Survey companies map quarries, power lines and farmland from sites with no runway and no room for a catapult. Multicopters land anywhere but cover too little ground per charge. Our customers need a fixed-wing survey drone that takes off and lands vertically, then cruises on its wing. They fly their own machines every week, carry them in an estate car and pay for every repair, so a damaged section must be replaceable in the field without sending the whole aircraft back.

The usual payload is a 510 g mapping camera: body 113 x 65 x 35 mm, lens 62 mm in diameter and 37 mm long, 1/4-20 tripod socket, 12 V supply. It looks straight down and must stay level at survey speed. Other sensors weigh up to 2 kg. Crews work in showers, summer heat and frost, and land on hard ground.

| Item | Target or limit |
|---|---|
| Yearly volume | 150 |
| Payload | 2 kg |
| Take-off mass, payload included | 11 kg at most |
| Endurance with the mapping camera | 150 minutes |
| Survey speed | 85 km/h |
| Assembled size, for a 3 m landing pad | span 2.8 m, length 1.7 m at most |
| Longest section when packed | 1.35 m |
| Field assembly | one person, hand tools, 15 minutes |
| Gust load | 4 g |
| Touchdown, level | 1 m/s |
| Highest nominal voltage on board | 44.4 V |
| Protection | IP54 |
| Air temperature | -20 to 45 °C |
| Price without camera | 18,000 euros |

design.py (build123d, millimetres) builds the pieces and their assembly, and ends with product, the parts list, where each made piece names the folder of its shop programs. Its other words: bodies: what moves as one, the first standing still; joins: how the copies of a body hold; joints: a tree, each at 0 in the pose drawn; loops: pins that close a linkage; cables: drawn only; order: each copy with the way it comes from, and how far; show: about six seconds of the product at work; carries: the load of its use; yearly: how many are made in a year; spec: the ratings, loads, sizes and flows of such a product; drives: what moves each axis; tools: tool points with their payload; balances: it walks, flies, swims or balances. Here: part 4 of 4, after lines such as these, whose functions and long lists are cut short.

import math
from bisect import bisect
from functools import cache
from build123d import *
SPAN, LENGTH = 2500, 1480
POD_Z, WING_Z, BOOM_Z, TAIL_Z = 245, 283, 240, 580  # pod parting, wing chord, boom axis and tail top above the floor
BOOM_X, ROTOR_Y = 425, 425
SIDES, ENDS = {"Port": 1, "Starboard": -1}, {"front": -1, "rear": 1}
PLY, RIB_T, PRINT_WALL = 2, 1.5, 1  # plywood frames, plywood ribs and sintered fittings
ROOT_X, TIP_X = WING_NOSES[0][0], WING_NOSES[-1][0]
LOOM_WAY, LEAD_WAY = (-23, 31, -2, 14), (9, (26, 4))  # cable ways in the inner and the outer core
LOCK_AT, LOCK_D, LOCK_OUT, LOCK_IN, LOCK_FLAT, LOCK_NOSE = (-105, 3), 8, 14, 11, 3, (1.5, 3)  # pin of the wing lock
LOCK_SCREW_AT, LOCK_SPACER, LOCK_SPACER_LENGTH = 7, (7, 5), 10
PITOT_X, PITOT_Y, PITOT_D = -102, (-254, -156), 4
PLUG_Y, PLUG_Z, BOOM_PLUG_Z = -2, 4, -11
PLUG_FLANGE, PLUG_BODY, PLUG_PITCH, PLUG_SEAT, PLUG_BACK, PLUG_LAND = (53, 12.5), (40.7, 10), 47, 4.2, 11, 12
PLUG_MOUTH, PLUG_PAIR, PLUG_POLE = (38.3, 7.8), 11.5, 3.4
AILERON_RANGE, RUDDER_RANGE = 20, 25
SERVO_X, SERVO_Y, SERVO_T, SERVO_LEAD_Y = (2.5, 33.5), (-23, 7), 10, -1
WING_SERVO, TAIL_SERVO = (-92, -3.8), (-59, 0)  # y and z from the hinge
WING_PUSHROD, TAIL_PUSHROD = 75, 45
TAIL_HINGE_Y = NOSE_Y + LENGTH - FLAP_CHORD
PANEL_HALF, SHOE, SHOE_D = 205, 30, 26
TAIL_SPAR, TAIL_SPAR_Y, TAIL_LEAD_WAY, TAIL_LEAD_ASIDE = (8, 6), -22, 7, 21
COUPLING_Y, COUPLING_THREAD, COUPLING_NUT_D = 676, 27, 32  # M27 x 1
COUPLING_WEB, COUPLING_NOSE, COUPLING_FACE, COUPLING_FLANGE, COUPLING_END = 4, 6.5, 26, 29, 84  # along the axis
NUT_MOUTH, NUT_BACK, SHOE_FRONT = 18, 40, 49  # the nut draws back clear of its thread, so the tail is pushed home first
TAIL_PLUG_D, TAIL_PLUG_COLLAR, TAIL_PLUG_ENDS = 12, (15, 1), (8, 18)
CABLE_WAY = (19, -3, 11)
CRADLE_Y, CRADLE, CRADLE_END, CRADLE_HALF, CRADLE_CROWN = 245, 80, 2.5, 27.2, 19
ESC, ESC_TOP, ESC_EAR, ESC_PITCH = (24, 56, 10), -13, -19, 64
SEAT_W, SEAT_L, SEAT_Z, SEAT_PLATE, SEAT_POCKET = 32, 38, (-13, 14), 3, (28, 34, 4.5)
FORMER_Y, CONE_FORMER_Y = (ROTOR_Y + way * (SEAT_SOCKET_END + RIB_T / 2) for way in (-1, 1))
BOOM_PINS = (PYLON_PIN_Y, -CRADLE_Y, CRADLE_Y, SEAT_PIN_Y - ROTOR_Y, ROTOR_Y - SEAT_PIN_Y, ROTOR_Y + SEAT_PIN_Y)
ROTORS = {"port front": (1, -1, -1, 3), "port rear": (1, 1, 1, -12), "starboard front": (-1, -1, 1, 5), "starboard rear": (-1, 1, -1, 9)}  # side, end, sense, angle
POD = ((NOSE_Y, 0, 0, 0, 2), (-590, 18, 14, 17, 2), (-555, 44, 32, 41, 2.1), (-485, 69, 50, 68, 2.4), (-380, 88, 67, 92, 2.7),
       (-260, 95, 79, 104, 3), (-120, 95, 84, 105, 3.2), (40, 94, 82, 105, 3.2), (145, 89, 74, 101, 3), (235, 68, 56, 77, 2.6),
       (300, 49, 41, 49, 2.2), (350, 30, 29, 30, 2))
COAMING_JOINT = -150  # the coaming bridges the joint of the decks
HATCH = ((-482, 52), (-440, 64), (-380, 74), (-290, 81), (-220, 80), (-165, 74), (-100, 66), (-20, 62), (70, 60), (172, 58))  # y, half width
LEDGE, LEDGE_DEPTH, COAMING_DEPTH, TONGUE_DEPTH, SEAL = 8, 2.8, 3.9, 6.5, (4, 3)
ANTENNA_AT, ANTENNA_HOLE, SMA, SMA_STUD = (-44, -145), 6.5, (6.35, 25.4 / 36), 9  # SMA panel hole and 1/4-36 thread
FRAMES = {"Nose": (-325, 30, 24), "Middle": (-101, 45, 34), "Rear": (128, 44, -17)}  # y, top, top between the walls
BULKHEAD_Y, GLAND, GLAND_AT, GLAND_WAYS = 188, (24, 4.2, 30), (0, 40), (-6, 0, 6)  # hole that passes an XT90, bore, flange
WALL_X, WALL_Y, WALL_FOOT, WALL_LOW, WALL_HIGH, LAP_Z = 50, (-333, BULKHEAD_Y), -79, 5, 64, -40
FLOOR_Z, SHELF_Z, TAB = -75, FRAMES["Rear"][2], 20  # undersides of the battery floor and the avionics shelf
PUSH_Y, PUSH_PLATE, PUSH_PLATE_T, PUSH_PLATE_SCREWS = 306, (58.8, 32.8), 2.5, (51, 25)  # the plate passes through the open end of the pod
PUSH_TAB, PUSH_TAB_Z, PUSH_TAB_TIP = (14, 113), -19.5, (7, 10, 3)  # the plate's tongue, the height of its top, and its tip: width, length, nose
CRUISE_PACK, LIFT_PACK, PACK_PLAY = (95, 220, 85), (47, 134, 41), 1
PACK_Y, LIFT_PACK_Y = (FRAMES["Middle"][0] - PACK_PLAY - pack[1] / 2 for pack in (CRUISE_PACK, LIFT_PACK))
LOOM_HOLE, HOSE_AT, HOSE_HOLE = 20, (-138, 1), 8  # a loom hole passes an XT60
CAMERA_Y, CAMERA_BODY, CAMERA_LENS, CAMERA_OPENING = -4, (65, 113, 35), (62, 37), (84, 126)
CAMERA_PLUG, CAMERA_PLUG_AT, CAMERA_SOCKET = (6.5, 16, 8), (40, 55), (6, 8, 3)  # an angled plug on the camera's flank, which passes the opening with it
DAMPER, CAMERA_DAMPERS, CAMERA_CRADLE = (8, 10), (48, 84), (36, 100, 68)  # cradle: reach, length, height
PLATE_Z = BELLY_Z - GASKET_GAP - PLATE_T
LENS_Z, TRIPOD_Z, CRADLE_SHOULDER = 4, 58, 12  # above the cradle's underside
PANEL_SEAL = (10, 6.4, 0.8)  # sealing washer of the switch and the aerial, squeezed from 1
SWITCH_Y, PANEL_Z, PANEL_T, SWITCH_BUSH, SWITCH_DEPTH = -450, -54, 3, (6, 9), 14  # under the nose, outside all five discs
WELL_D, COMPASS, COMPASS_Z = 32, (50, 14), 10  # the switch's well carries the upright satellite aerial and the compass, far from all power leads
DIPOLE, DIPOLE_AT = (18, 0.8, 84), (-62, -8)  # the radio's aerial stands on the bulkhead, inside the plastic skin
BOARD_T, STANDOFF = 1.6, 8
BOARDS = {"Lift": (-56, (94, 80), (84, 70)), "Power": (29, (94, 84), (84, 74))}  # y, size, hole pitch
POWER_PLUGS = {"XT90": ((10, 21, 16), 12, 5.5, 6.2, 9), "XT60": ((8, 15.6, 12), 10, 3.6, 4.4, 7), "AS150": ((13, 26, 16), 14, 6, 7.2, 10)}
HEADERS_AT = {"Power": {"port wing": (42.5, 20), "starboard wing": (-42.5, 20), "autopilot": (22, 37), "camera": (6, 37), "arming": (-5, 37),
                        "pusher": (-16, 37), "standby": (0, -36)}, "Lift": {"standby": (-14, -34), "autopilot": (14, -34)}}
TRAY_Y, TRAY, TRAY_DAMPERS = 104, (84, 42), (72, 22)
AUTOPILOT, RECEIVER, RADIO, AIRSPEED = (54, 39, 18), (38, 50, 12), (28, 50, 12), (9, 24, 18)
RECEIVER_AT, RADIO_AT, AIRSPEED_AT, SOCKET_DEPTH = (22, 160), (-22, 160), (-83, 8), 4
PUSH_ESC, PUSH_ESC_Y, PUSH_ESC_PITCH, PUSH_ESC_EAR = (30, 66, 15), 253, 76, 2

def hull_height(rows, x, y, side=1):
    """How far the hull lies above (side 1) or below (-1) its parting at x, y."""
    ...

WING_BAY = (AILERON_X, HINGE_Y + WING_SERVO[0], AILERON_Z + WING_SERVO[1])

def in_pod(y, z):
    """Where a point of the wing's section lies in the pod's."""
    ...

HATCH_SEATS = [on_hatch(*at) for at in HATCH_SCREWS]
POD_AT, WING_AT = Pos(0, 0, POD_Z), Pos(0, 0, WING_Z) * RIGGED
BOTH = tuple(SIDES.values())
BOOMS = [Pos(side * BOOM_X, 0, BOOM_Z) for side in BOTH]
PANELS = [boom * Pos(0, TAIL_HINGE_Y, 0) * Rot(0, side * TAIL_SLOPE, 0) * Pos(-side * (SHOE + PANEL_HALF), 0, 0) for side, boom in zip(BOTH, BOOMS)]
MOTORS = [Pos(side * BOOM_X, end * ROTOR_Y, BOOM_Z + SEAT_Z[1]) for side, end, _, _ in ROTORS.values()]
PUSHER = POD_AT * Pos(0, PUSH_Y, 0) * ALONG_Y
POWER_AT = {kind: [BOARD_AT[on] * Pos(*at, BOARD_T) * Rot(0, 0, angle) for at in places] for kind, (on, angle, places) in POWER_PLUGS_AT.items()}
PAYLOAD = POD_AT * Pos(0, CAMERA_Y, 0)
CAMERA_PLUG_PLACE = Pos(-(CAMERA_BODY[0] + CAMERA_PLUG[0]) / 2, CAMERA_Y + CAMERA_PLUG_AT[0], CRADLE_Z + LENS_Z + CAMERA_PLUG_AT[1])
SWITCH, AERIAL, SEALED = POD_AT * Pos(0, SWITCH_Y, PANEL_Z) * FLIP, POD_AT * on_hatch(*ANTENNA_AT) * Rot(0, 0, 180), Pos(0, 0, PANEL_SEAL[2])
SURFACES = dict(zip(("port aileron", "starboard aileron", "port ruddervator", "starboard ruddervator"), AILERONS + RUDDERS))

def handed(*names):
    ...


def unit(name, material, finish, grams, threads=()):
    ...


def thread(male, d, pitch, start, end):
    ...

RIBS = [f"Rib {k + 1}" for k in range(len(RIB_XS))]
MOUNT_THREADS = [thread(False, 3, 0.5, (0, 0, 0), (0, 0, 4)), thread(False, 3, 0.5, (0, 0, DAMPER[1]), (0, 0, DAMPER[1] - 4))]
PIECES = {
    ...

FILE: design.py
    "Satellite aerial": unit("helix GNSS antenna on a right-angle SMA bulkhead plug", "ASA", "#454c55 plastic", 24,
                             [thread(True, *SMA, (0, 0, 0), (0, 0, -SMA_STUD))]),
    "Radio aerial": unit("self-adhesive dipole antenna 900 MHz, 84 x 18", "FR4", "black plastic", 3),
    "Aerial nut": unit("SMA panel nut 1/4-36", "brass", "brass", 0.5, [thread(False, *SMA, (0, 0, 0), (0, 0, 2))]),
    "Camera": unit("mapping camera 42.4 MP, 35 mm lens, 12 V 4 W", "magnesium and glass", "black plastic", 510,
                   [thread(False, 6.35, 1.27, (CAMERA_BODY[0] / 2, 0, TRIPOD_Z - LENS_Z), (CAMERA_BODY[0] / 2 - 6.5, 0, TRIPOD_Z - LENS_Z))]),
    "Camera plug": unit("right-angle power and trigger plug, keyed", "PVC", "black plastic", 2),
    "Tripod screw": unit("camera screw 1/4-20 x 1/4", "stainless steel", "stainless steel", 3, [thread(True, 6.35, 1.27, (0, 0, 0), (0, 0, -6.35))]),
    "Window": unit("optical glass disc 66 x 2", "glass", "clear", 17),
    "Damper": unit("rubber buffer mount 8 x 10 M3, two tapped holes", "rubber", "black rubber", 1.5, MOUNT_THREADS),
    # Four carry the autopilot's 52 g at 28 Hz, a third of the rotors' speed in the hover
    "Gel mount": unit("silicone gel mount 8 x 10 M3, 0.4 N/mm, two tapped holes", "silicone", "blue rubber", 1.2, MOUNT_THREADS),
    "Lock insert": unit("brass spacer 7 x 5 x 10", "brass", "brass", 1.6),
    "Standoff": unit("hexagon standoff M3 x 8, female-female", "aluminium", "aluminium", 0.5, [thread(False, 3, 0.5, (0, 0, 0), (0, 0, STANDOFF))]),
    "Arming switch": unit("sealed toggle switch M6 with locking lever, on-off, SPST, 3 A 250 V", "brass and thermoset plastic", "chrome", 4,
                          [thread(True, SWITCH_BUSH[0], 0.75, (0, 0, 0.5), (0, 0, SWITCH_BUSH[1]))]),
    "Switch nut": unit("panel nut M6 x 0.75", "brass", "nickel plated", 0.5, [thread(False, SWITCH_BUSH[0], 0.75, (0, 0, 0), (0, 0, 2))]),
    "Grommet": {**unit("rubber grommet for a 10 mm hole, 10 x 7, 1.5 mm panel", "rubber", "black rubber", 0.4), "flexible": True},
    "Cable gland": {**unit("split rubber grommet for a 24 mm hole, three ways of 4.2, 1.5 mm panel", "rubber", "black rubber", 3), "flexible": True},
    "Breather": unit("self-adhesive vent patch 20 for a 12 mm hole, water-repellent mesh of 160 rayl, IP54", "fabric", "black fabric", 0.1),
    "Sealing washer": unit("EPDM sealing washer 10 x 6.4 x 1", "rubber", "black rubber", 0.1),
    "Hatch seal": unit("self-adhesive soft EPDM foam tape 4 x 3", "foam", "black foam", 2),
    **{name: {"bought": size} for size, names in {
        "FOOT 20x3": ["Foot pad"], "ISO2338 4x10": ["Horn dowel"], "ORING 20x1.5": ["Coupling ring"], "CLINCH M3": ["Firewall nut"], "NYLON M3": ["Hatch washer"],
        "INSERT M3x5": ["Payload insert", "Hatch insert"], "INSERT M5x8": ["Pylon insert", "Leg insert"],
        "ISO4762 M3x8": ["Motor screw"], "ISO4762 M4x8": ["Pusher screw"], "ISO4762 M5x40": ["Front boom bolt"], "ISO4762 M5x30": ["Rear boom bolt"],
        "ISO7380 M3x5": ["Cradle screw", "Tray screw", "Board screw"], "ISO7380 M3x6": ["Payload screw", "Pusher plate screw"], "ISO7380 M3x10": ["Pusher controller screw"],
        "ISO7380 M3x12": ["Hatch screw"], "ISO7380 M3x14": ["Propeller screw"], "ISO7380 M4x16": ["Lock screw"], "ISO7380 M5x10": ["Leg screw"],
        "TAPPING 2.2x6.5": ["Servo screw", "Cover screw"], "TAPPING 2.9x8": ["Connector screw", "Controller screw"],
        "ISO4032 M2": ["Link nut", "Pushrod nut"], "ISO10511 M3": ["Pusher controller nut"], "ISO7040 M8": ["Pusher nut"], "ISO7089 M8": ["Pusher washer"],
        f"ROD M2x{WING_PUSHROD}": ["Aileron pushrod"], f"ROD M2x{TAIL_PUSHROD}": ["Ruddervator pushrod"]}.items() for name in names},
}
PIECES["Coupling socket"]["threads"] = [thread(True, COUPLING_THREAD, 1, (0, 0, NUT_MOUTH), (0, 0, COUPLING_FACE))]
PIECES["Coupling nut"]["threads"] = [thread(False, COUPLING_THREAD, 1, (0, 0, NUT_MOUTH), (0, 0, COUPLING_FACE))]
PIECES["Lock pin"]["threads"] = [thread(False, 4, 0.7, (-LOCK_FLAT, 0, LOCK_SCREW_AT), (LOCK_D / 2, 0, LOCK_SCREW_AT))]


def nth(name, k, each=None):
    """Copy k of a piece, or set k of so many copies each."""
    return f"{name}-{k}" if each is None else [f"{name}-{(k - 1) * each + i + 1}" for i in range(each)]


def only(*names):
    return [nth(name, 1) for name in names]


# ---------------------------------------------------------------- joins and order of assembly

JOINS = []
ABOVE, BELOW, AFT, AHEAD, PORT, STARBOARD = (0, 0, 1), (0, 0, -1), (0, 1, 0), (0, -1, 0), (1, 0, 0), (-1, 0, 0)
WING_UP, WING_AFT = Plane(WING_AT).z_dir, Plane(WING_AT).y_dir


def listed(names):
    return [names] if isinstance(names, str) else list(names)


def put(names, way=None, travel=30, on=(), by="glue"):
    """One step of the order; what it brings is joined to the copies in on."""
    JOINS.extend([name, other, by] for name in listed(names) for other in listed(on))
    return {"put": listed(names), **({"from": list(way), "travel": travel} if way else {})}


def group(name, steps, way, travel, joined=(), on=()):
    """What is built aside and then brought as one; its copies in joined are bonded to those in on."""
    JOINS.extend([copy, other, "glue"] for copy in listed(joined) for other in listed(on))
    return [{"group": name, "steps": steps}, put("@" + name, way, travel)]


def motor_parts(role, k):
    return [nth(f"{role} {part}", k) for part in ("base", "stator", "bell", "shaft")] + nth(f"{role} bearing", k, 2)


def flap_parts(k):
    kind, j = ("Aileron", k) if k <= 2 else ("Ruddervator", k - 2)
    return nth(f"{kind} half", j, 2), nth(f"{kind} hinge rod", j), nth(f"{kind} pushrod", j)


def control_steps(k, cover, web):
    """Servo, surface and pushrod number k, fitted to a closed panel."""
    name, s = list(SURFACES.items())[k - 1]
    up, aft, halves, hinge_rod, pushrod = Plane(s.hinge).z_dir, Plane(s.hinge).y_dir, *flap_parts(k)
    horn, dowel, lugs = nth("Horn", k), nth("Horn dowel", k), nth("Hinge lug", k, 4)
    links = list(zip(nth("Link ball", k, 2), nth("Link socket", k, 2)))
    along, locks = Plane(s.links[0]).x_dir, nth("Pushrod nut", k, 2)
    return [
        *group(f"{name} servo", [put(cover), put([nth("Servo", k), nth("Servo arm", k)], up), put(nth("Servo screw", k, 2), up)], -up, 30),
        put(nth("Cover screw", k, 4), -up),
        *group(name, [put(horn), put(dowel, s.axis, on=horn), put(halves[0], s.axis, on=[horn, dowel]), put(halves[1], -s.axis, on=[horn, dowel]),
                      put(lugs, -aft), put(hinge_rod, s.axis, 2 * s.half + 10, on=halves[0])], aft, 60, lugs, web),
        *group(f"{name} pushrod", [put(pushrod), put(locks[0], -along), put(locks[1], along), put(links[0], -along), put(links[1], along)], -s.inward, 12),
        put(nth("Link nut", k, 2), s.inward, 5)]


def melt_in(inserts, way, host):
    return put(inserts, way, on=host, by="press")


def connector_steps(kind, k, way):
    return [put(nth(f"Module {kind}", k), way), put(nth("Connector screw", k + 4 * (kind == "socket"), 2), way)]


BOARD_WAYS = {"Lift": [[0, 0, 12], [0, 153, 0], [0, 0, 110]], "Power": [[0, 0, 12], [0, 69, 0], [0, 0, 110]]}


def copies_of(kind, half):
    return nth(f"{kind} {half}", 1, len(POWER_AT[kind]))


def plug_in(kind, path=([0, 0, 90],)):
    """Each is held by its spring contacts"""
    plugs = copies_of(kind, "plug")
    JOINS.extend([plug, socket, "press"] for plug, socket in zip(plugs, copies_of(kind, "socket")))
    return [{"put": [plug], "path": list(path)} for plug in plugs]


def pod_steps():
    belly, walls, frames = "Belly-1", nth("Side wall", 1, 2), only(*[f"{name} frame" for name in FRAMES])
    floors, blocks, decks = only("Battery floor", "Avionics shelf"), only("Front leg block", "Rear leg block"), only("Nose deck", "Rear deck")
    tray_screws, cradle_screws = nth("Tray screw", 1, 8), nth("Cradle screw", 1, 8)
    seams, strips = only(*handed("pod strip")), only(*handed("deck strip"))
    steps = [put(belly)]
    for k, name in enumerate(blocks, 1):
        steps += group(f"leg block {k}", [put(name), melt_in(nth("Leg insert", k, 2), BELOW, name)], ABOVE, 130, name, belly)
    steps += group("payload frame", [put("Payload frame-1"), melt_in(nth("Payload insert", 1, 4), BELOW, "Payload frame-1")], ABOVE, 130, "Payload frame-1", belly)
    well = [put("Switch well-1"), put("Arming switch-1", ABOVE, 80), put("Sealing washer-1", BELOW), put("Switch nut-1", BELOW), put("Compass-1", ABOVE, on="Switch well-1")]
    steps += group("switch well", well, ABOVE, 100, "Switch well-1", belly) + [put(seams, ABOVE, on=belly), put(frames, ABOVE, 130, on=belly)]
    keel = [put(floors), put(walls[0], PORT, on=floors), put(walls[1], STARBOARD, on=floors), put("Airspeed sensor-1", STARBOARD, on=walls[1]),
            put(nth("Standoff", 1, 8) + nth("Gel mount", 1, 4), ABOVE, 90), put(nth("Board screw", 1, 8) + tray_screws[::2], BELOW, 80)]
    steps += group("keel", keel, ABOVE, 150, walls, frames + blocks)
    steps += group("bulkhead", [put("Bulkhead-1"), put(only("Radio aerial", "Breather"), AHEAD, on="Bulkhead-1")], ABOVE, 160, "Bulkhead-1", [belly, *walls])
    motor_bay = [put("Firewall-1"), put(nth("Firewall nut", 1, 4), AHEAD, on="Firewall-1", by="press"), put("Motor bay frame-1", AHEAD, on="Firewall-1"), put("Grommet-1", AFT, 10)]
    steps += group("motor bay", motor_bay, ABOVE, 130, "Motor bay frame-1", [belly, "Bulkhead-1"])
    JOINS.append(["Firewall-1", belly, "glue"])
    coamings = only("Front coaming", "Rear coaming")
    lands = ([belly, *seams, frames[0]], [belly, *seams, *strips, *frames[1:], decks[0], coamings[0], "Bulkhead-1", "Motor bay frame-1", "Firewall-1"])
    JOINS.append([*coamings, "glue"])
    for end, deck, ring, land in zip(ENDS, decks, coamings, lands):
        lugs = [(k, seat) for k, seat in enumerate(HATCH_SEATS, 1) if (seat.position.Y < COAMING_JOINT) == (end == "front")]
        fitted = [put(ring), *[melt_in(nth("Hatch insert", k), Plane(seat).z_dir, ring) for k, seat in lugs], put(deck, ABOVE, 90, on=ring)]
        fitted += [put(name, inward, 10, on=deck) for name, inward in zip(strips, (STARBOARD, PORT)) if end == "front"]
        steps += group(f"{end} deck", fitted, ABOVE, 90, deck, land)
    steps += [put("Hatch seal-1", ABOVE, on=coamings), put(only("Pod sleeve", "Rear joiner"), PORT, 440, on=walls)]
    drive = [put("Pusher plate-1"), put(motor_parts("Pusher", 1), AFT), put(nth("Pusher screw", 1, 4), AHEAD), put("Pusher controller-1", ABOVE),
             put(nth("Pusher controller screw", 1, 2), ABOVE, 12), put(nth("Pusher controller nut", 1, 2), BELOW)]
    steps += group("pusher drive", drive, AFT, 140) + [put(nth("Pusher plate screw", 1, 4), AFT, 60), put("Cable gland-1", AHEAD, 20)]
    for k, (side, out) in enumerate(zip(SIDES, (PORT, STARBOARD)), 1):
        stub = f"{side} root stub-1"
        fittings = [put(stub), put(nth("Lock insert", k), -WING_UP, on=stub), *connector_steps("socket", k, out), put(nth("Root gasket", k), out, on=stub)] + ([put("Pitot-1", -WING_AFT, on=stub)] if k == 2 else [])
        steps += group(f"{side.lower()} stub", fittings, out, 140, stub, [decks[1], "Pod sleeve-1", "Rear joiner-1"])
    # The boards, autopilot, receiver and radio go in, and come out again, through the hatch; the boards slide under the joiners
    for name, kinds in (("Lift", ("XT60", "AS150")), ("Power", ("XT90",))):
        sockets = [socket for kind in kinds for socket in copies_of(kind, "socket")]
        steps += [{"group": f"{name.lower()} board", "steps": [put(f"{name} board-1"), put(sockets, ABOVE, on=f"{name} board-1", by="solder")]},
                  {"put": [f"@{name.lower()} board"], "path": BOARD_WAYS[name]}]
    steps += [put("Autopilot tray-1", ABOVE, 120), put(nth("Board screw", 2, 8) + tray_screws[1::2], ABOVE, 120), put("Autopilot-1", ABOVE, 120, on="Autopilot tray-1"),
              *[{"put": [name], "path": [[0, 0, 36], [0, -41, 0], [0, 0, 80]]} for name in only("Satellite receiver", "Radio")],
              *plug_in("XT60", ([0, 0, 12], [0, 30, 0], [0, 0, 80]))]
    JOINS.extend([name, floors[1], "glue"] for name in only("Satellite receiver", "Radio"))
    for k in (1, 2):
        steps += group(f"legs {k}", [put(nth("Leg bow", k)), put(nth("Foot pad", k, 2), BELOW, on=nth("Leg bow", k))], BELOW, 30)
    steps += [put(nth("Leg screw", 1, 4), BELOW)]
    payload = [put("Payload plate-1"), put(only("Payload gasket", "Window seal"), ABOVE, on="Payload plate-1"), put("Window-1", ABOVE, on="Window seal-1"),
               put(nth("Damper", 1, 4), ABOVE), put(cradle_screws[::2], BELOW), put("Camera cradle-1", ABOVE), put(cradle_screws[1::2], ABOVE, 80),
               put("Camera-1", ABOVE, 80), put("Tripod screw-1", PORT), put("Camera plug-1", STARBOARD, on="Camera-1", by="press")]
    return steps + group("payload", payload, BELOW, 100) + [put(nth("Payload screw", 1, 4), BELOW)]


def wing_steps(k, side):
    """Ribs and cores are threaded on the spars, and each stops on the one before."""
    out = Vector(SIDES[side], 0, 0)
    upper, lower, root, inner_core, core, tip, ring, cover = only(*[f"{side} {name}" for name in (
        "upper skin", "lower skin", "root rib", "inner core", "outer core", "wing tip", "servo frame", "servo cover")])
    main, rear, outer, tip_spar, boom_rib, web = (nth(name, k) for name in ("Main spar", "Rear spar", "Outer spar", "Tip spar", "Boom rib", "Aileron web"))
    ribs = [nth(name, k) for name in RIBS]
    skeleton = [root, inner_core, boom_rib, core, *ribs, web]
    steps = [put(root), put(nth("Lock pin", k), -out, on=root), *connector_steps("plug", k, -out), put([main, rear], out, on=root),
             put(inner_core, out, 900, on=[root, main, rear]), put(boom_rib, out, 600, on=[inner_core, main, rear]), put(nth("Joiner stop", k), out, 170, on=main),
             put(outer, out, 170, on=main), put(core, out, 580, on=[boom_rib, outer, rear]), put(tip_spar, out, 280, on=core),
             put(ribs, WING_AFT, 50, on=core), put(web, WING_AFT, 50, on=[core, *ribs]),
             put([nth("Front hardpoint", k), nth("Rear hardpoint", k)], WING_UP, 50, on=boom_rib), *connector_steps("plug", k + 2, -WING_UP),
             put(ring, -WING_UP, on=core), put(lower, -WING_UP, on=[*skeleton, ring]), put(upper, WING_UP, on=[*skeleton, lower]),
             put(tip, out, 40, on=[upper, lower, tip_spar]), put(nth("Key peg", 2 * k - 1), -WING_UP, on=boom_rib), *control_steps(k, cover, web)]
    return group(f"{side.lower()} wing", steps, out, 360) + [put(nth("Lock screw", k), -WING_UP)]


def boom_steps(k, side):
    spine, tail, pylon, socket, lower, *seams = (nth(name, k) for name in ("Boom tube", "Tail tube", "Pylon", "Coupling socket", "Lower boom shell", *handed("boom strip")))
    cradles, formers, seats = nth("Controller cradle", k, 2), nth("Nacelle former", k, 2), [nth("Front motor seat", k), nth("Rear motor seat", k)]
    bulkheads = [*cradles, *formers, nth("Cone former", k)]
    pinned = zip(nth("Boom pin", k, len(BOOM_PINS)), (pylon, *cradles, *seats, seats[1]), [spine] * 5 + [tail])
    steps = [put(pylon), melt_in(nth("Pylon insert", k, 2), WING_UP, pylon), *connector_steps("socket", k + 2, WING_UP),
             put(nth("Key peg", 2 * k), WING_UP, on=pylon), put(spine, AFT, 540, on=pylon)]
    steps += [put(name, way, 240, on=spine) for pair in (cradles, formers, seats) for name, way in zip(pair, (AHEAD, AFT))]
    steps += [put(tail, AFT, on=seats[1]), *[put(pin, BELOW, on=held) for pin, *held in pinned], put(bulkheads[-1], AFT, 220, on=tail),
              put(socket, AFT, on=tail), put(nth("Tail socket", k), AFT, 40, on=socket),
              *group(f"{side.lower()} lower shell", [put(lower), put(seams, ABOVE, on=lower)], BELOW, 40, lower, bulkheads),
              put(nth("Upper boom shell", k), ABOVE, 60, on=[*bulkheads, pylon, lower, *seams]),
              put(nth("Lift controller", k, 2), BELOW), put(nth("Controller screw", k, 4), BELOW),
              *[put(motor_parts("Lift", j), ABOVE) for j in (2 * k - 1, 2 * k)], put(nth("Motor screw", k, 8), BELOW)]
    return group(f"{side.lower()} boom", steps, -WING_UP, 40) + [put([nth("Front boom bolt", k), nth("Rear boom bolt", k)], WING_UP, 50)]


def tail_steps():
    steps = [put("Tail top-1")]
    for k, (side, panel) in enumerate(zip(SIDES, PANELS), 1):
        span, up = Plane(panel).x_dir, Plane(panel).z_dir
        spar, web, inner, outer, shoe, spigot = (nth(name, k) for name in ("Tail spar", "Tail web", "Inner tail skin", "Outer tail skin", "Tail shoe", "Coupling spigot"))
        core, ring = nth("Tail core", k), nth("Tail servo frame", k)
        steps += group(f"{side.lower()} tail panel", [
            put(core), put(spar, span, 400, on=core), put(web, AFT, on=core), put(ring, -up, on=core), put(inner, -up, on=[core, web, ring]),
            put(outer, up, on=[core, web, inner]), *control_steps(k + 2, nth("Tail servo cover", k), web)],
            span * SIDES[side], 40, [spar, inner, outer], "Tail top-1")
        nut = group(f"{side.lower()} nut", [put(nth("Coupling nut", k)), put(nth("Coupling ring", k), AFT, 12)], AFT, 70)
        steps += group(f"{side.lower()} tail shoe", [put(spigot), put(nth("Tail plug", k), AHEAD, on=spigot), *nut, put(shoe, AFT, 50, on=spigot)],
                       span * SIDES[side], 40, shoe, [spar, inner, outer])
    return group("tail", steps, AFT, 40)


def flight_steps():
    """Packs, hatch and, last of all, the propellers."""
    packs, straps = ["Cruise pack-1", *nth("Lift pack", 1, 2)], nth("Pack strap", 1, 2)
    JOINS.extend([strap, held, "tie"] for strap in straps for held in (*packs, "Pack tray-1", "Battery floor-1"))
    outward = Plane(AERIAL).z_dir
    hatch = [put("Hatch-1"), put("Front hatch frame-1", BELOW, on="Hatch-1"), put("Rear hatch frame-1", BELOW, on=only("Hatch", "Front hatch frame")),
             put("Sealing washer-2", outward), put("Satellite aerial-1", outward), put("Aerial nut-1", -outward)]
    screws = [put(nth(name, k), Plane(seat).z_dir) for k, seat in enumerate(HATCH_SEATS, 1) for name in ("Hatch washer", "Hatch screw")]
    lip = HATCH[0][0] + LEDGE
    pivot = [0, lip, POD_Z + hull_height(POD, 0, lip) - COAMING_DEPTH]
    return [put(packs[0], ABOVE, 170), put("Pack tray-1", ABOVE, 90), put(packs[1:], ABOVE, 90), {"put": straps, "in_place": "threaded"},
            *plug_in("XT90"), *plug_in("AS150"),
            {"group": "hatch", "steps": hatch}, {"put": ["@hatch"], "turn": {"at": pivot, "axis": [1, 0, 0], "angle": 4}, "path": [[0, 14, 4], [0, 0, 60]]},
            *screws, put(PROPELLERS, ABOVE), put(nth("Propeller plate", 1, 4), ABOVE), put(nth("Propeller screw", 1, 8), ABOVE),
            *[put(name, AFT, 40) for name in only("Pusher propeller", "Pusher washer", "Pusher nut")]]


PROPELLERS = ["Clockwise propeller-1", "Anticlockwise propeller-1", "Anticlockwise propeller-2", "Clockwise propeller-2"]
ORDER = pod_steps() + [put("Main joiner-1", PORT, 440)]
for module_steps in (wing_steps, boom_steps):  # both wings before either boom, so that it stays on its feet
    for number, side_name in enumerate(SIDES, 1):
        ORDER += module_steps(number, side_name)
ORDER += tail_steps() + flight_steps()

# ---------------------------------------------------------------- axes and drives

BODIES = {"frame": [], "pusher": only("Pusher bell", "Pusher shaft", "Pusher propeller", "Pusher washer", "Pusher nut")}
JOINTS, LOOPS, DRIVES = [], [], []


def hinge(name, at, axis, on="frame", swing=None):
    JOINTS.append({"name": name, "type": "hinge", "on": on, "moves": name, "at": list(at.position), "axis": list(axis), **({"range": [-swing, swing]} if swing else {})})


for number, (rotor, (_, _, sense, _)) in enumerate(ROTORS.items(), 1):
    BODIES[f"{rotor} rotor"] = [nth("Lift bell", number), nth("Lift shaft", number), PROPELLERS[number - 1], nth("Propeller plate", number), *nth("Propeller screw", number, 2)]
    hinge(f"{rotor} rotor", MOTORS[number - 1], (0, 0, sense))
    DRIVES.append({"joint": f"{rotor} rotor", "by": [nth("Lift stator", number), nth("Lift bell", number)], "rated": 0.7, "peak": 1.4, "speed": 7500 * 6, "brake": False})
hinge("pusher", PUSHER, AHEAD)
DRIVES.append({"joint": "pusher", "by": only("Pusher stator", "Pusher bell"), "rated": 0.4, "peak": 1.2, "speed": 8000 * 6, "brake": False})

for number, (surface_name, surface) in enumerate(SURFACES.items(), 1):
    flap_halves, flap_rod, flap_pushrod = flap_parts(number)
    balls, nuts = nth("Link ball", number, 2), nth("Link nut", number, 2)
    servo_name, rod_name = f"{surface_name} servo", f"{surface_name} pushrod"
    BODIES[surface_name] = [*flap_halves, flap_rod, nth("Horn", number), nth("Horn dowel", number), balls[1], nuts[1]]
    BODIES[servo_name] = [nth("Servo arm", number), balls[0], nuts[0]]
    BODIES[rod_name] = [flap_pushrod, *nth("Link socket", number, 2), *nth("Pushrod nut", number, 2)]
    hinge(surface_name, surface.hinge, surface.axis, swing=surface.swing)
    hinge(servo_name, surface.bay, surface.axis, swing=surface.swing)
    hinge(rod_name, surface.links[0], surface.axis, on=servo_name, swing=surface.swing)
    LOOPS.append({"between": [rod_name, surface_name], "at": list(surface.links[1].position), "axis": list(surface.axis)})
    DRIVES.append({"joint": surface_name, "by": [nth("Servo", number), nth("Servo arm", number)], "rated": 0.3, "peak": 0.75, "speed": 400, "brake": False})


def phase(seconds, lift, push, roll=0, pitch=0, yaw=0):
    """Turns of the lift rotors and the pusher so far, and the stick's place from -1 to 1."""
    move = {f"{rotor} rotor": 360 * lift for rotor in ROTORS}
    move.update({"pusher": 360 * push, "port aileron": AILERON_RANGE * roll, "starboard aileron": -AILERON_RANGE * roll,
                 "port ruddervator": RUDDER_RANGE * (pitch + yaw), "starboard ruddervator": RUDDER_RANGE * (pitch - yaw)})
    return {"move": move, "seconds": seconds, "steady": True}


SHOW = [phase(1.2, 3, 0), phase(1, 6, 2, pitch=1), phase(1, 6, 5, roll=1, yaw=1), phase(1, 6, 8, roll=-1, yaw=-1), phase(0.8, 7, 10, pitch=-1), phase(1.2, 10, 10)]


# ---------------------------------------------------------------- harness

# The keyed plugs of signal leads, and the bullet plugs of the motors' phases, are not drawn
AWG8, AWG12, AWG14, AWG22, LOOM, COAX, HOSE = 6.3, 4, 3.4, 1.3, 3, 2, 3.2  # outside diameters
POLES = ((1, "red rubber"), (-1, "black rubber"))
PHASES = ((-1, "yellow rubber"), (0, "blue rubber"), (1, "orange rubber"))
GREY = "dark grey rubber"


def cable(d, finish, place, *corners):
    """Straight runs between the corners, which are rounded to a little over three diameters."""
    points = [(place * Pos(*corner)).position for corner in corners]
    ways = [(b - a).normalized() for a, b in zip(points, points[1:])]
    through = [(points[0], ways[0])]
    for point, arriving, leaving in zip(points[1:], ways, ways[1:]):
        lead = 3.3 * d * math.tan(math.radians(arriving.get_angle(leaving)) / 2)
        through += [(point - arriving * lead, arriving), (point + leaving * lead, leaving)]
    through.append((points[-1], ways[-1]))
    return {"d": d, "finish": finish, "through": [["frame", list(at), list(way)] for at, way in through]}


def servo_lead(place, side_by_side, *corners):
    """Three cores: 7.4 V, ground and the bus."""
    return [cable(AWG22, colour, place * Pos(Vector(side_by_side) * k * AWG22), *corners) for k, colour in ((-1, "brown rubber"), (0, "red rubber"), (1, "orange rubber"))]


def run(d, finish, *corners):
    return cable(d, finish, POD_AT, *corners)


def pole_top(kind, k, pole):
    """Where a lead leaves the plus (1) or minus (-1) pole of a power plug, in the pod."""
    size, grip, pitch, _, _ = POWER_PLUGS[kind]
    return tuple((Pos(0, 0, -POD_Z) * POWER_AT[kind][k] * Pos(0, pole * pitch * (1 if kind == "XT90" else -1), size[2] + grip)).position)


def header(board, name, high):
    """The first two corners of a loom, which rises from its header."""
    x, y = HEADERS_AT[board][name]
    return [(x, BOARDS[board][0] + y, z) for z in (SHELF_Z + PLY + STANDOFF + BOARD_T, high)]


def root_contact(side, y, z=0):
    """The last two corners of a lead that ends behind the pod's connector."""
    return [(side * x, *in_pod(PLUG_Y + y, PLUG_Z + z)) for x in (WALL_X + 12, ROOT_X - PLUG_BACK)]


def to_pusher(way, lane, pad):
    """Through the bulkhead, with a loop that lets the drive be drawn out of the pod."""
    x, z, front, top = GLAND_AT[0] + GLAND_WAYS[way], GLAND_AT[1], PUSH_ESC_Y - PUSH_ESC[1] / 2 + 6, PUSH_TAB_Z + PUSH_ESC[2]
    return (x, BULKHEAD_Y - 25, z), (x, BULKHEAD_Y + 17, z), (lane, 284, z - 6), (lane, 284, top + 12), (pad, front, top + 14), (pad, front, top)


def power_cables():
    """The packs' leads pass over the main joiner to their plugs, which lie in the open under the hatch."""
    cruise_top, lift_back, over = FLOOR_Z + PLY + CRUISE_PACK[2], LIFT_PACK_Y + LIFT_PACK[1] / 2, 66
    esc_back, esc_top = PUSH_ESC_Y + PUSH_ESC[1] / 2 - 5, PUSH_TAB_Z + PUSH_ESC[2]
    cables = []
    for pole, colour in POLES:
        lane, tap, (x, y, z) = -2.1 * pole, PACK_Y - 75, pole_top("XT90", 0, pole)
        cables.append(run(AWG12, colour, (lane, tap, cruise_top), (lane, tap, over), (lane, y - 20, over), (x, y, over - 4), (x, y, z)))
        x, y, z = pole_top("XT90", 1, pole)
        cables.append(run(AWG12, colour, (x, y, z), (x, y, 56 - 2.5 * pole), (x - 2.5 * pole, 75, 56 - 2.5 * pole), *to_pusher(1 - pole, -14 * pole, -9 * pole)))
        for k, side in enumerate(BOTH):
            x, y, z = pole_top("AS150", k, pole)
            cables.append(run(AWG8, colour, (x, lift_back, 50), (x, lift_back + 9, 50), (x, -70, over), (x, y, over), (x, y, z)))
            for j, end in enumerate(ENDS.values()):
                x, y, z = pole_top("XT60", 2 * k + j, pole)
                cables.append(run(AWG14, colour, (x, y, z), (x, y, z + 13 + 4 * j), *root_contact(side, end * PLUG_PAIR - pole * PLUG_POLE)))
    for k in range(2):
        x, y, z = ((a + b) / 2 for a, b in zip(pole_top("AS150", k, 1), pole_top("AS150", k, -1)))
        cables.append(run(COAX, GREY, (x, lift_back, 50), (x, lift_back + 9, 50), (x, -70, over), (x, y, over), (x, y, z)))
    for k, colour in PHASES:
        x, z = 4.2 * k, PUSH_PLATE[1] / 2 + 2.5
        cables.append(run(AWG12, colour, (x, esc_back, esc_top), (x, esc_back, z), (x, PUSH_Y, z)))
    return cables

def signal_cables():
    shelf = SHELF_Z + PLY
    pilot, unit_z = shelf + DAMPER[1] + PLY + AUTOPILOT[2] - SOCKET_DEPTH, shelf + RADIO[2] - SOCKET_DEPTH
    pilot_front, pilot_back = (TRAY_Y + way * (AUTOPILOT[1] / 2 - 5) for way in (-1, 1))
    unit_front, unit_back = (RADIO_AT[1] + way * (RADIO[1] / 2 - 5) for way in (-1, 1))
    sensor_x, sensor_z = -WALL_X - PLY - AIRSPEED[0] / 2, AIRSPEED_AT[1] + AIRSPEED[2] / 2
    aerial = [(Pos(0, 0, -POD_Z) * AERIAL * Pos(0, 0, PANEL_SEAL[2] - SMA_STUD - depth)).position for depth in (0, 7)]
    plug_x, plug_y, plug_z = CAMERA_PLUG_PLACE.position

    def socket(x, y, z, high):
        return (x, y, high), (x, y, z)

    def flank(side, z):
        """From the nose aft through the frames, outside a side wall, and up over it."""
        return (side * 40, -400, z), (side * 68, -345, z), (side * 68, 95, z), (side * 62, 108, z + 42)

    cables = [run(LOOM, GREY, *header("Power", f"{name.lower()} wing", 14), (side * 42.5, 14, 24), *root_contact(side, PLUG_PAIR, -5)) for name, side in SIDES.items()]
    for k in BOTH:
        (y, z), apart = in_pod(*HOSE_AT), k * HOSE / 2
        cables.append(run(HOSE, "clear", (PITOT_X, *in_pod(PITOT_Y[1], apart)), (PITOT_X, y, z + apart), (k - 78, y, z + apart), (sensor_x + apart, y, sensor_z + 2 * apart),
                          (sensor_x + apart, AIRSPEED_AT[0] - AIRSPEED[1] / 2, sensor_z + 2 * apart)))
    return cables + [
        run(LOOM, GREY, *header("Lift", "standby", 20), (0, -60, 27), (0, -40, 31), *header("Power", "standby", 31)[::-1]),
        run(LOOM, GREY, *header("Lift", "autopilot", 20), (3.2, -60, 27), (3.2, -40, 29), (3.2, -10, 29), (6, 30, 25), *socket(6, pilot_front, pilot, 25)),
        run(LOOM, GREY, *header("Power", "autopilot", 25), *socket(18, pilot_front, pilot, 25)),
        # A service loop behind the camera lets the payload be lowered 100 and unplugged
        run(LOOM, GREY, *header("Power", "camera", 14), (-14, 77, 14), (-14, 77, -40), (28, 84, -45), (28, 118, -62), (-28, 118, -66), (plug_x, 75, plug_z), (plug_x, plug_y + CAMERA_PLUG[1] / 2, plug_z)),
        run(LOOM, GREY, (0, SWITCH_Y, PANEL_Z + PANEL_T + SWITCH_DEPTH), (0, SWITCH_Y, -22), (0, SWITCH_Y + 30, -22), *flank(-1, -22), *header("Power", "arming", 30)[::-1]),
        run(LOOM, GREY, (3, SWITCH_Y + COMPASS[0] / 2, COMPASS_Z + 5), (3, SWITCH_Y + 38, COMPASS_Z + 5), *flank(1, -22), *socket(6, pilot_back, pilot, 30)),
        run(COAX, "brown rubber", (-3, SWITCH_Y + COMPASS[0] / 2, COMPASS_Z + 5), (-3, SWITCH_Y + 38, COMPASS_Z + 5), *flank(1, -28), *socket(RECEIVER_AT[0] + 6, unit_front, unit_z, 20)),
        run(AWG12, GREY, *header("Power", "pusher", 36), *to_pusher(1, -8, -3.5)),
        run(LOOM, GREY, (18, pilot_back, pilot), (18, pilot_back, 25), *socket(RECEIVER_AT[0] - 6, unit_front, unit_z, 25)),
        run(LOOM, GREY, (-18, pilot_back, pilot), (-18, pilot_back, 25), *socket(RADIO_AT[0], unit_front, unit_z, 25)),
        run(LOOM, GREY, (-18, pilot_front, pilot), (-18, pilot_front, 25), (-58, 112, 25), (-66, 85, 16), (-64, -40, sensor_z), (sensor_x, -58, sensor_z),
            (sensor_x, AIRSPEED_AT[0] + AIRSPEED[1] / 2, sensor_z)),
        # With slack, so that the hatch can be laid aside
        run(COAX, "brown rubber", *aerial, (-36, -124, 65), (-24, -124, 65), (-22, -175, 66), (-8, -175, 68), (-12, -120, 72), (-12, 40, 72), *socket(RECEIVER_AT[0] - 6, unit_back, unit_z, 24)),
        run(COAX, "brown rubber", (RADIO_AT[0], unit_back, unit_z), (RADIO_AT[0], unit_back, 14), (DIPOLE_AT[0], 165, 14), (DIPOLE_AT[0], BULKHEAD_Y - DIPOLE[1], 14))]


def wing_cables(side):
    root, boom, (bay_x, bay_y, _), (lane, level) = side * (ROOT_X + PLUG_BACK), side * BOOM_X, WING_BAY, LEAD_WAY[1]
    back, turn = BOOM_PLUG_Z + PLUG_BACK, side * (bay_x + SERVO_X[1] + 11)
    cables = [cable(AWG14, colour, WING_AT * Pos(0, PLUG_Y + end * PLUG_PAIR - pole * PLUG_POLE, 0), (root, 0, PLUG_Z), (boom, 0, back + 12), (boom, 0, back))
              for end in ENDS.values() for pole, colour in POLES]
    return cables + [
        cable(LOOM, GREY, WING_AT * Pos(0, PLUG_Y, 0), (root, 0, PLUG_Z + 2), (boom, 0, back + 12), (boom, 0, back)),
        *servo_lead(WING_AT, ABOVE, (root, PLUG_Y, 1), (side * 135, PLUG_Y, 1), (side * 300, PLUG_Y + 3, 1), (side * 390, lane, level), (turn, lane, level - 1),
                    (turn, bay_y + SERVO_LEAD_Y, 1.5), (side * (bay_x + SERVO_X[1]), bay_y + SERVO_LEAD_Y, 1.5))]


def boom_cables(boom):
    """The front half's runs are those of the rear half, turned about the upright."""
    x, z, _ = CABLE_WAY
    back, edge = WING_Z - BOOM_Z + BOOM_PLUG_Z - PLUG_BACK, ESC[0] / 2 - 1.8
    cables = []
    for end in (1, -1):
        half, plug = boom * Rot(0, 0, 90 - 90 * end), end * PLUG_Y
        for pole, colour in POLES:
            y, level, pad = plug + PLUG_PAIR - end * pole * PLUG_POLE, z + 1.8 * pole, CRADLE_Y - 14 + 2.5 * pole
            cables.append(cable(AWG14, colour, half, (1, y, back), (x, y + 8, 4 + 1.8 * end * pole), (x, 150, level), (x, pad - 8, level), (edge, pad, ESC_TOP)))
        for k, colour in PHASES:
            pad, level, y = CRADLE_Y + 10 - 5 * k, z + 3.4 * k, ROTOR_Y - 3.4 * k
            cables.append(cable(AWG14, colour, half, (edge, pad, ESC_TOP), (x, pad + 10, level), (x, FORMER_Y + 8, level), (x + 1, y, level), (x + 1, y, SEAT_Z[1])))
        cables.append(cable(LOOM, GREY, half, (-1.5, plug, back), (-3, plug + 6, 14), (-3, 25, 14.5), (-x, 50, 7), (-x, 150, z - 1.6),
                            (-x, CRADLE_Y - 20, z - 1.6), (-edge, CRADLE_Y - 12, ESC_TOP)))
    return cables + servo_lead(boom, PORT, (2, PLUG_Y, back), (1.5, PLUG_Y + 4, 14.5), (1.5, 27, 15), (-x, 54, 10), (-x, 150, z + 1.6), (-x, FORMER_Y + 8, z + 1.6),
                               (-14, ROTOR_Y - 25, -18), (0, ROTOR_Y - 4, -18), (5.2, ROTOR_Y + 8, 0), (5.2, ROTOR_Y + 60, 0), (0, COUPLING_Y - TAIL_PLUG_ENDS[0], 0))


def tail_cables(side, panel):
    axis, y, case = side * (SHOE + PANEL_HALF), TAIL_SERVO[0] + SERVO_LEAD_Y, SERVO_X[1]
    from_plug = [(axis, COUPLING_Y + TAIL_PLUG_ENDS[1] - TAIL_HINGE_Y, 0)]
    if side > 0:
        return servo_lead(panel, ABOVE, *from_plug, (axis, y, 0), (PANEL_HALF, y, 1.5), (case + 16, y, 1.5), (case, y, 3))
    lane = y + TAIL_LEAD_ASIDE
    return servo_lead(panel, ABOVE, *from_plug, (axis, lane, 0), (-PANEL_HALF, lane, 1.5), (-20, lane, 1.5), (0, lane, 4), (case + 11, lane, 4), (case + 11, y, 3), (case, y, 3))


CABLES = power_cables() + signal_cables()
for side_sign, boom_place, panel_place in zip(BOTH, BOOMS, PANELS):
    CABLES += wing_cables(side_sign) + boom_cables(boom_place) + tail_cables(side_sign, panel_place)

product = {
    "name": "Fixed-wing VTOL survey drone",
    "yearly": 150,
    "pieces": PIECES,
    "bodies": BODIES,
    "joins": JOINS,
    "joints": JOINTS,
    "loops": LOOPS,
    "drives": DRIVES,
    # Rails
    #   44.4 V, 40 A in the hover, 117 A for seconds: two lift packs in series, by 8 AWG leads and 150 A plugs to the lift board and its shunt.
    #   Standby, from the lift packs: 15 V 5 A, which takes over through a diode when the cruise pack drops out, and 5 V 3 A for the autopilot's second input.
    #   7.4 V 3 A for the two servos of each side, 5 V 3 A for the avionics, 12 V 1 A for the camera: four step-down converters, each behind its own fuse.
    # Loads
    #   Each lift motor (29 A at its peak torque): its own 40 A fuse, XT60, 14 AWG pair and 40 A contacts at wing root and pylon, 40 A controller, three 14 AWG phases.
    #   Pusher (53 A peak): its 80 A controller on the pusher plate, fed through the bulkhead, and three 12 AWG phases.
    #   Four servos (1.4 A peak each): 7.4 V and the serial bus, by the wing loom; the tail's go on through boom, tail tube and coupling.
    #   Autopilot: a loom from each board, with 5 V, current and voltage; the lift board's also brings the middle tap and both packs' thermistors.
    #   Receiver, radio, compass and airspeed sensor: a lead each from the autopilot.
    #   Camera: 12 V and trigger from the power board. Three coaxial leads reach the aerials, and two hoses the pitot.
    #   The camera's header has three ways, the pusher controller's four and the arming switch's two, so their plugs can't be swapped.
    # Stop
    #   The arming switch carries the 5 V of the opto-couplers in all five controllers: open, it stops every motor.
    #   Either 5 V rail feeds it, and each boom and the pusher has its own fuse behind it.
    #   Each pack has its fuse, and its anti-spark plug is the disconnect.
    "cables": CABLES,
    "tools": [{"on": "Payload plate-1", "at": list((PAYLOAD * Pos(0, 0, PLATE_Z)).position), "payload_kg": 2}],
    "carries": [{"on": ["Payload plate-1"], "newtons": 20}],
    "balances": True,
    "order": ORDER,
    "show": SHOW,
    "spec": {"size": [SPAN, LENGTH, None], "grams": 9510, "volts": 44.4, "ip": 54, "run_hours": 2.5},
}
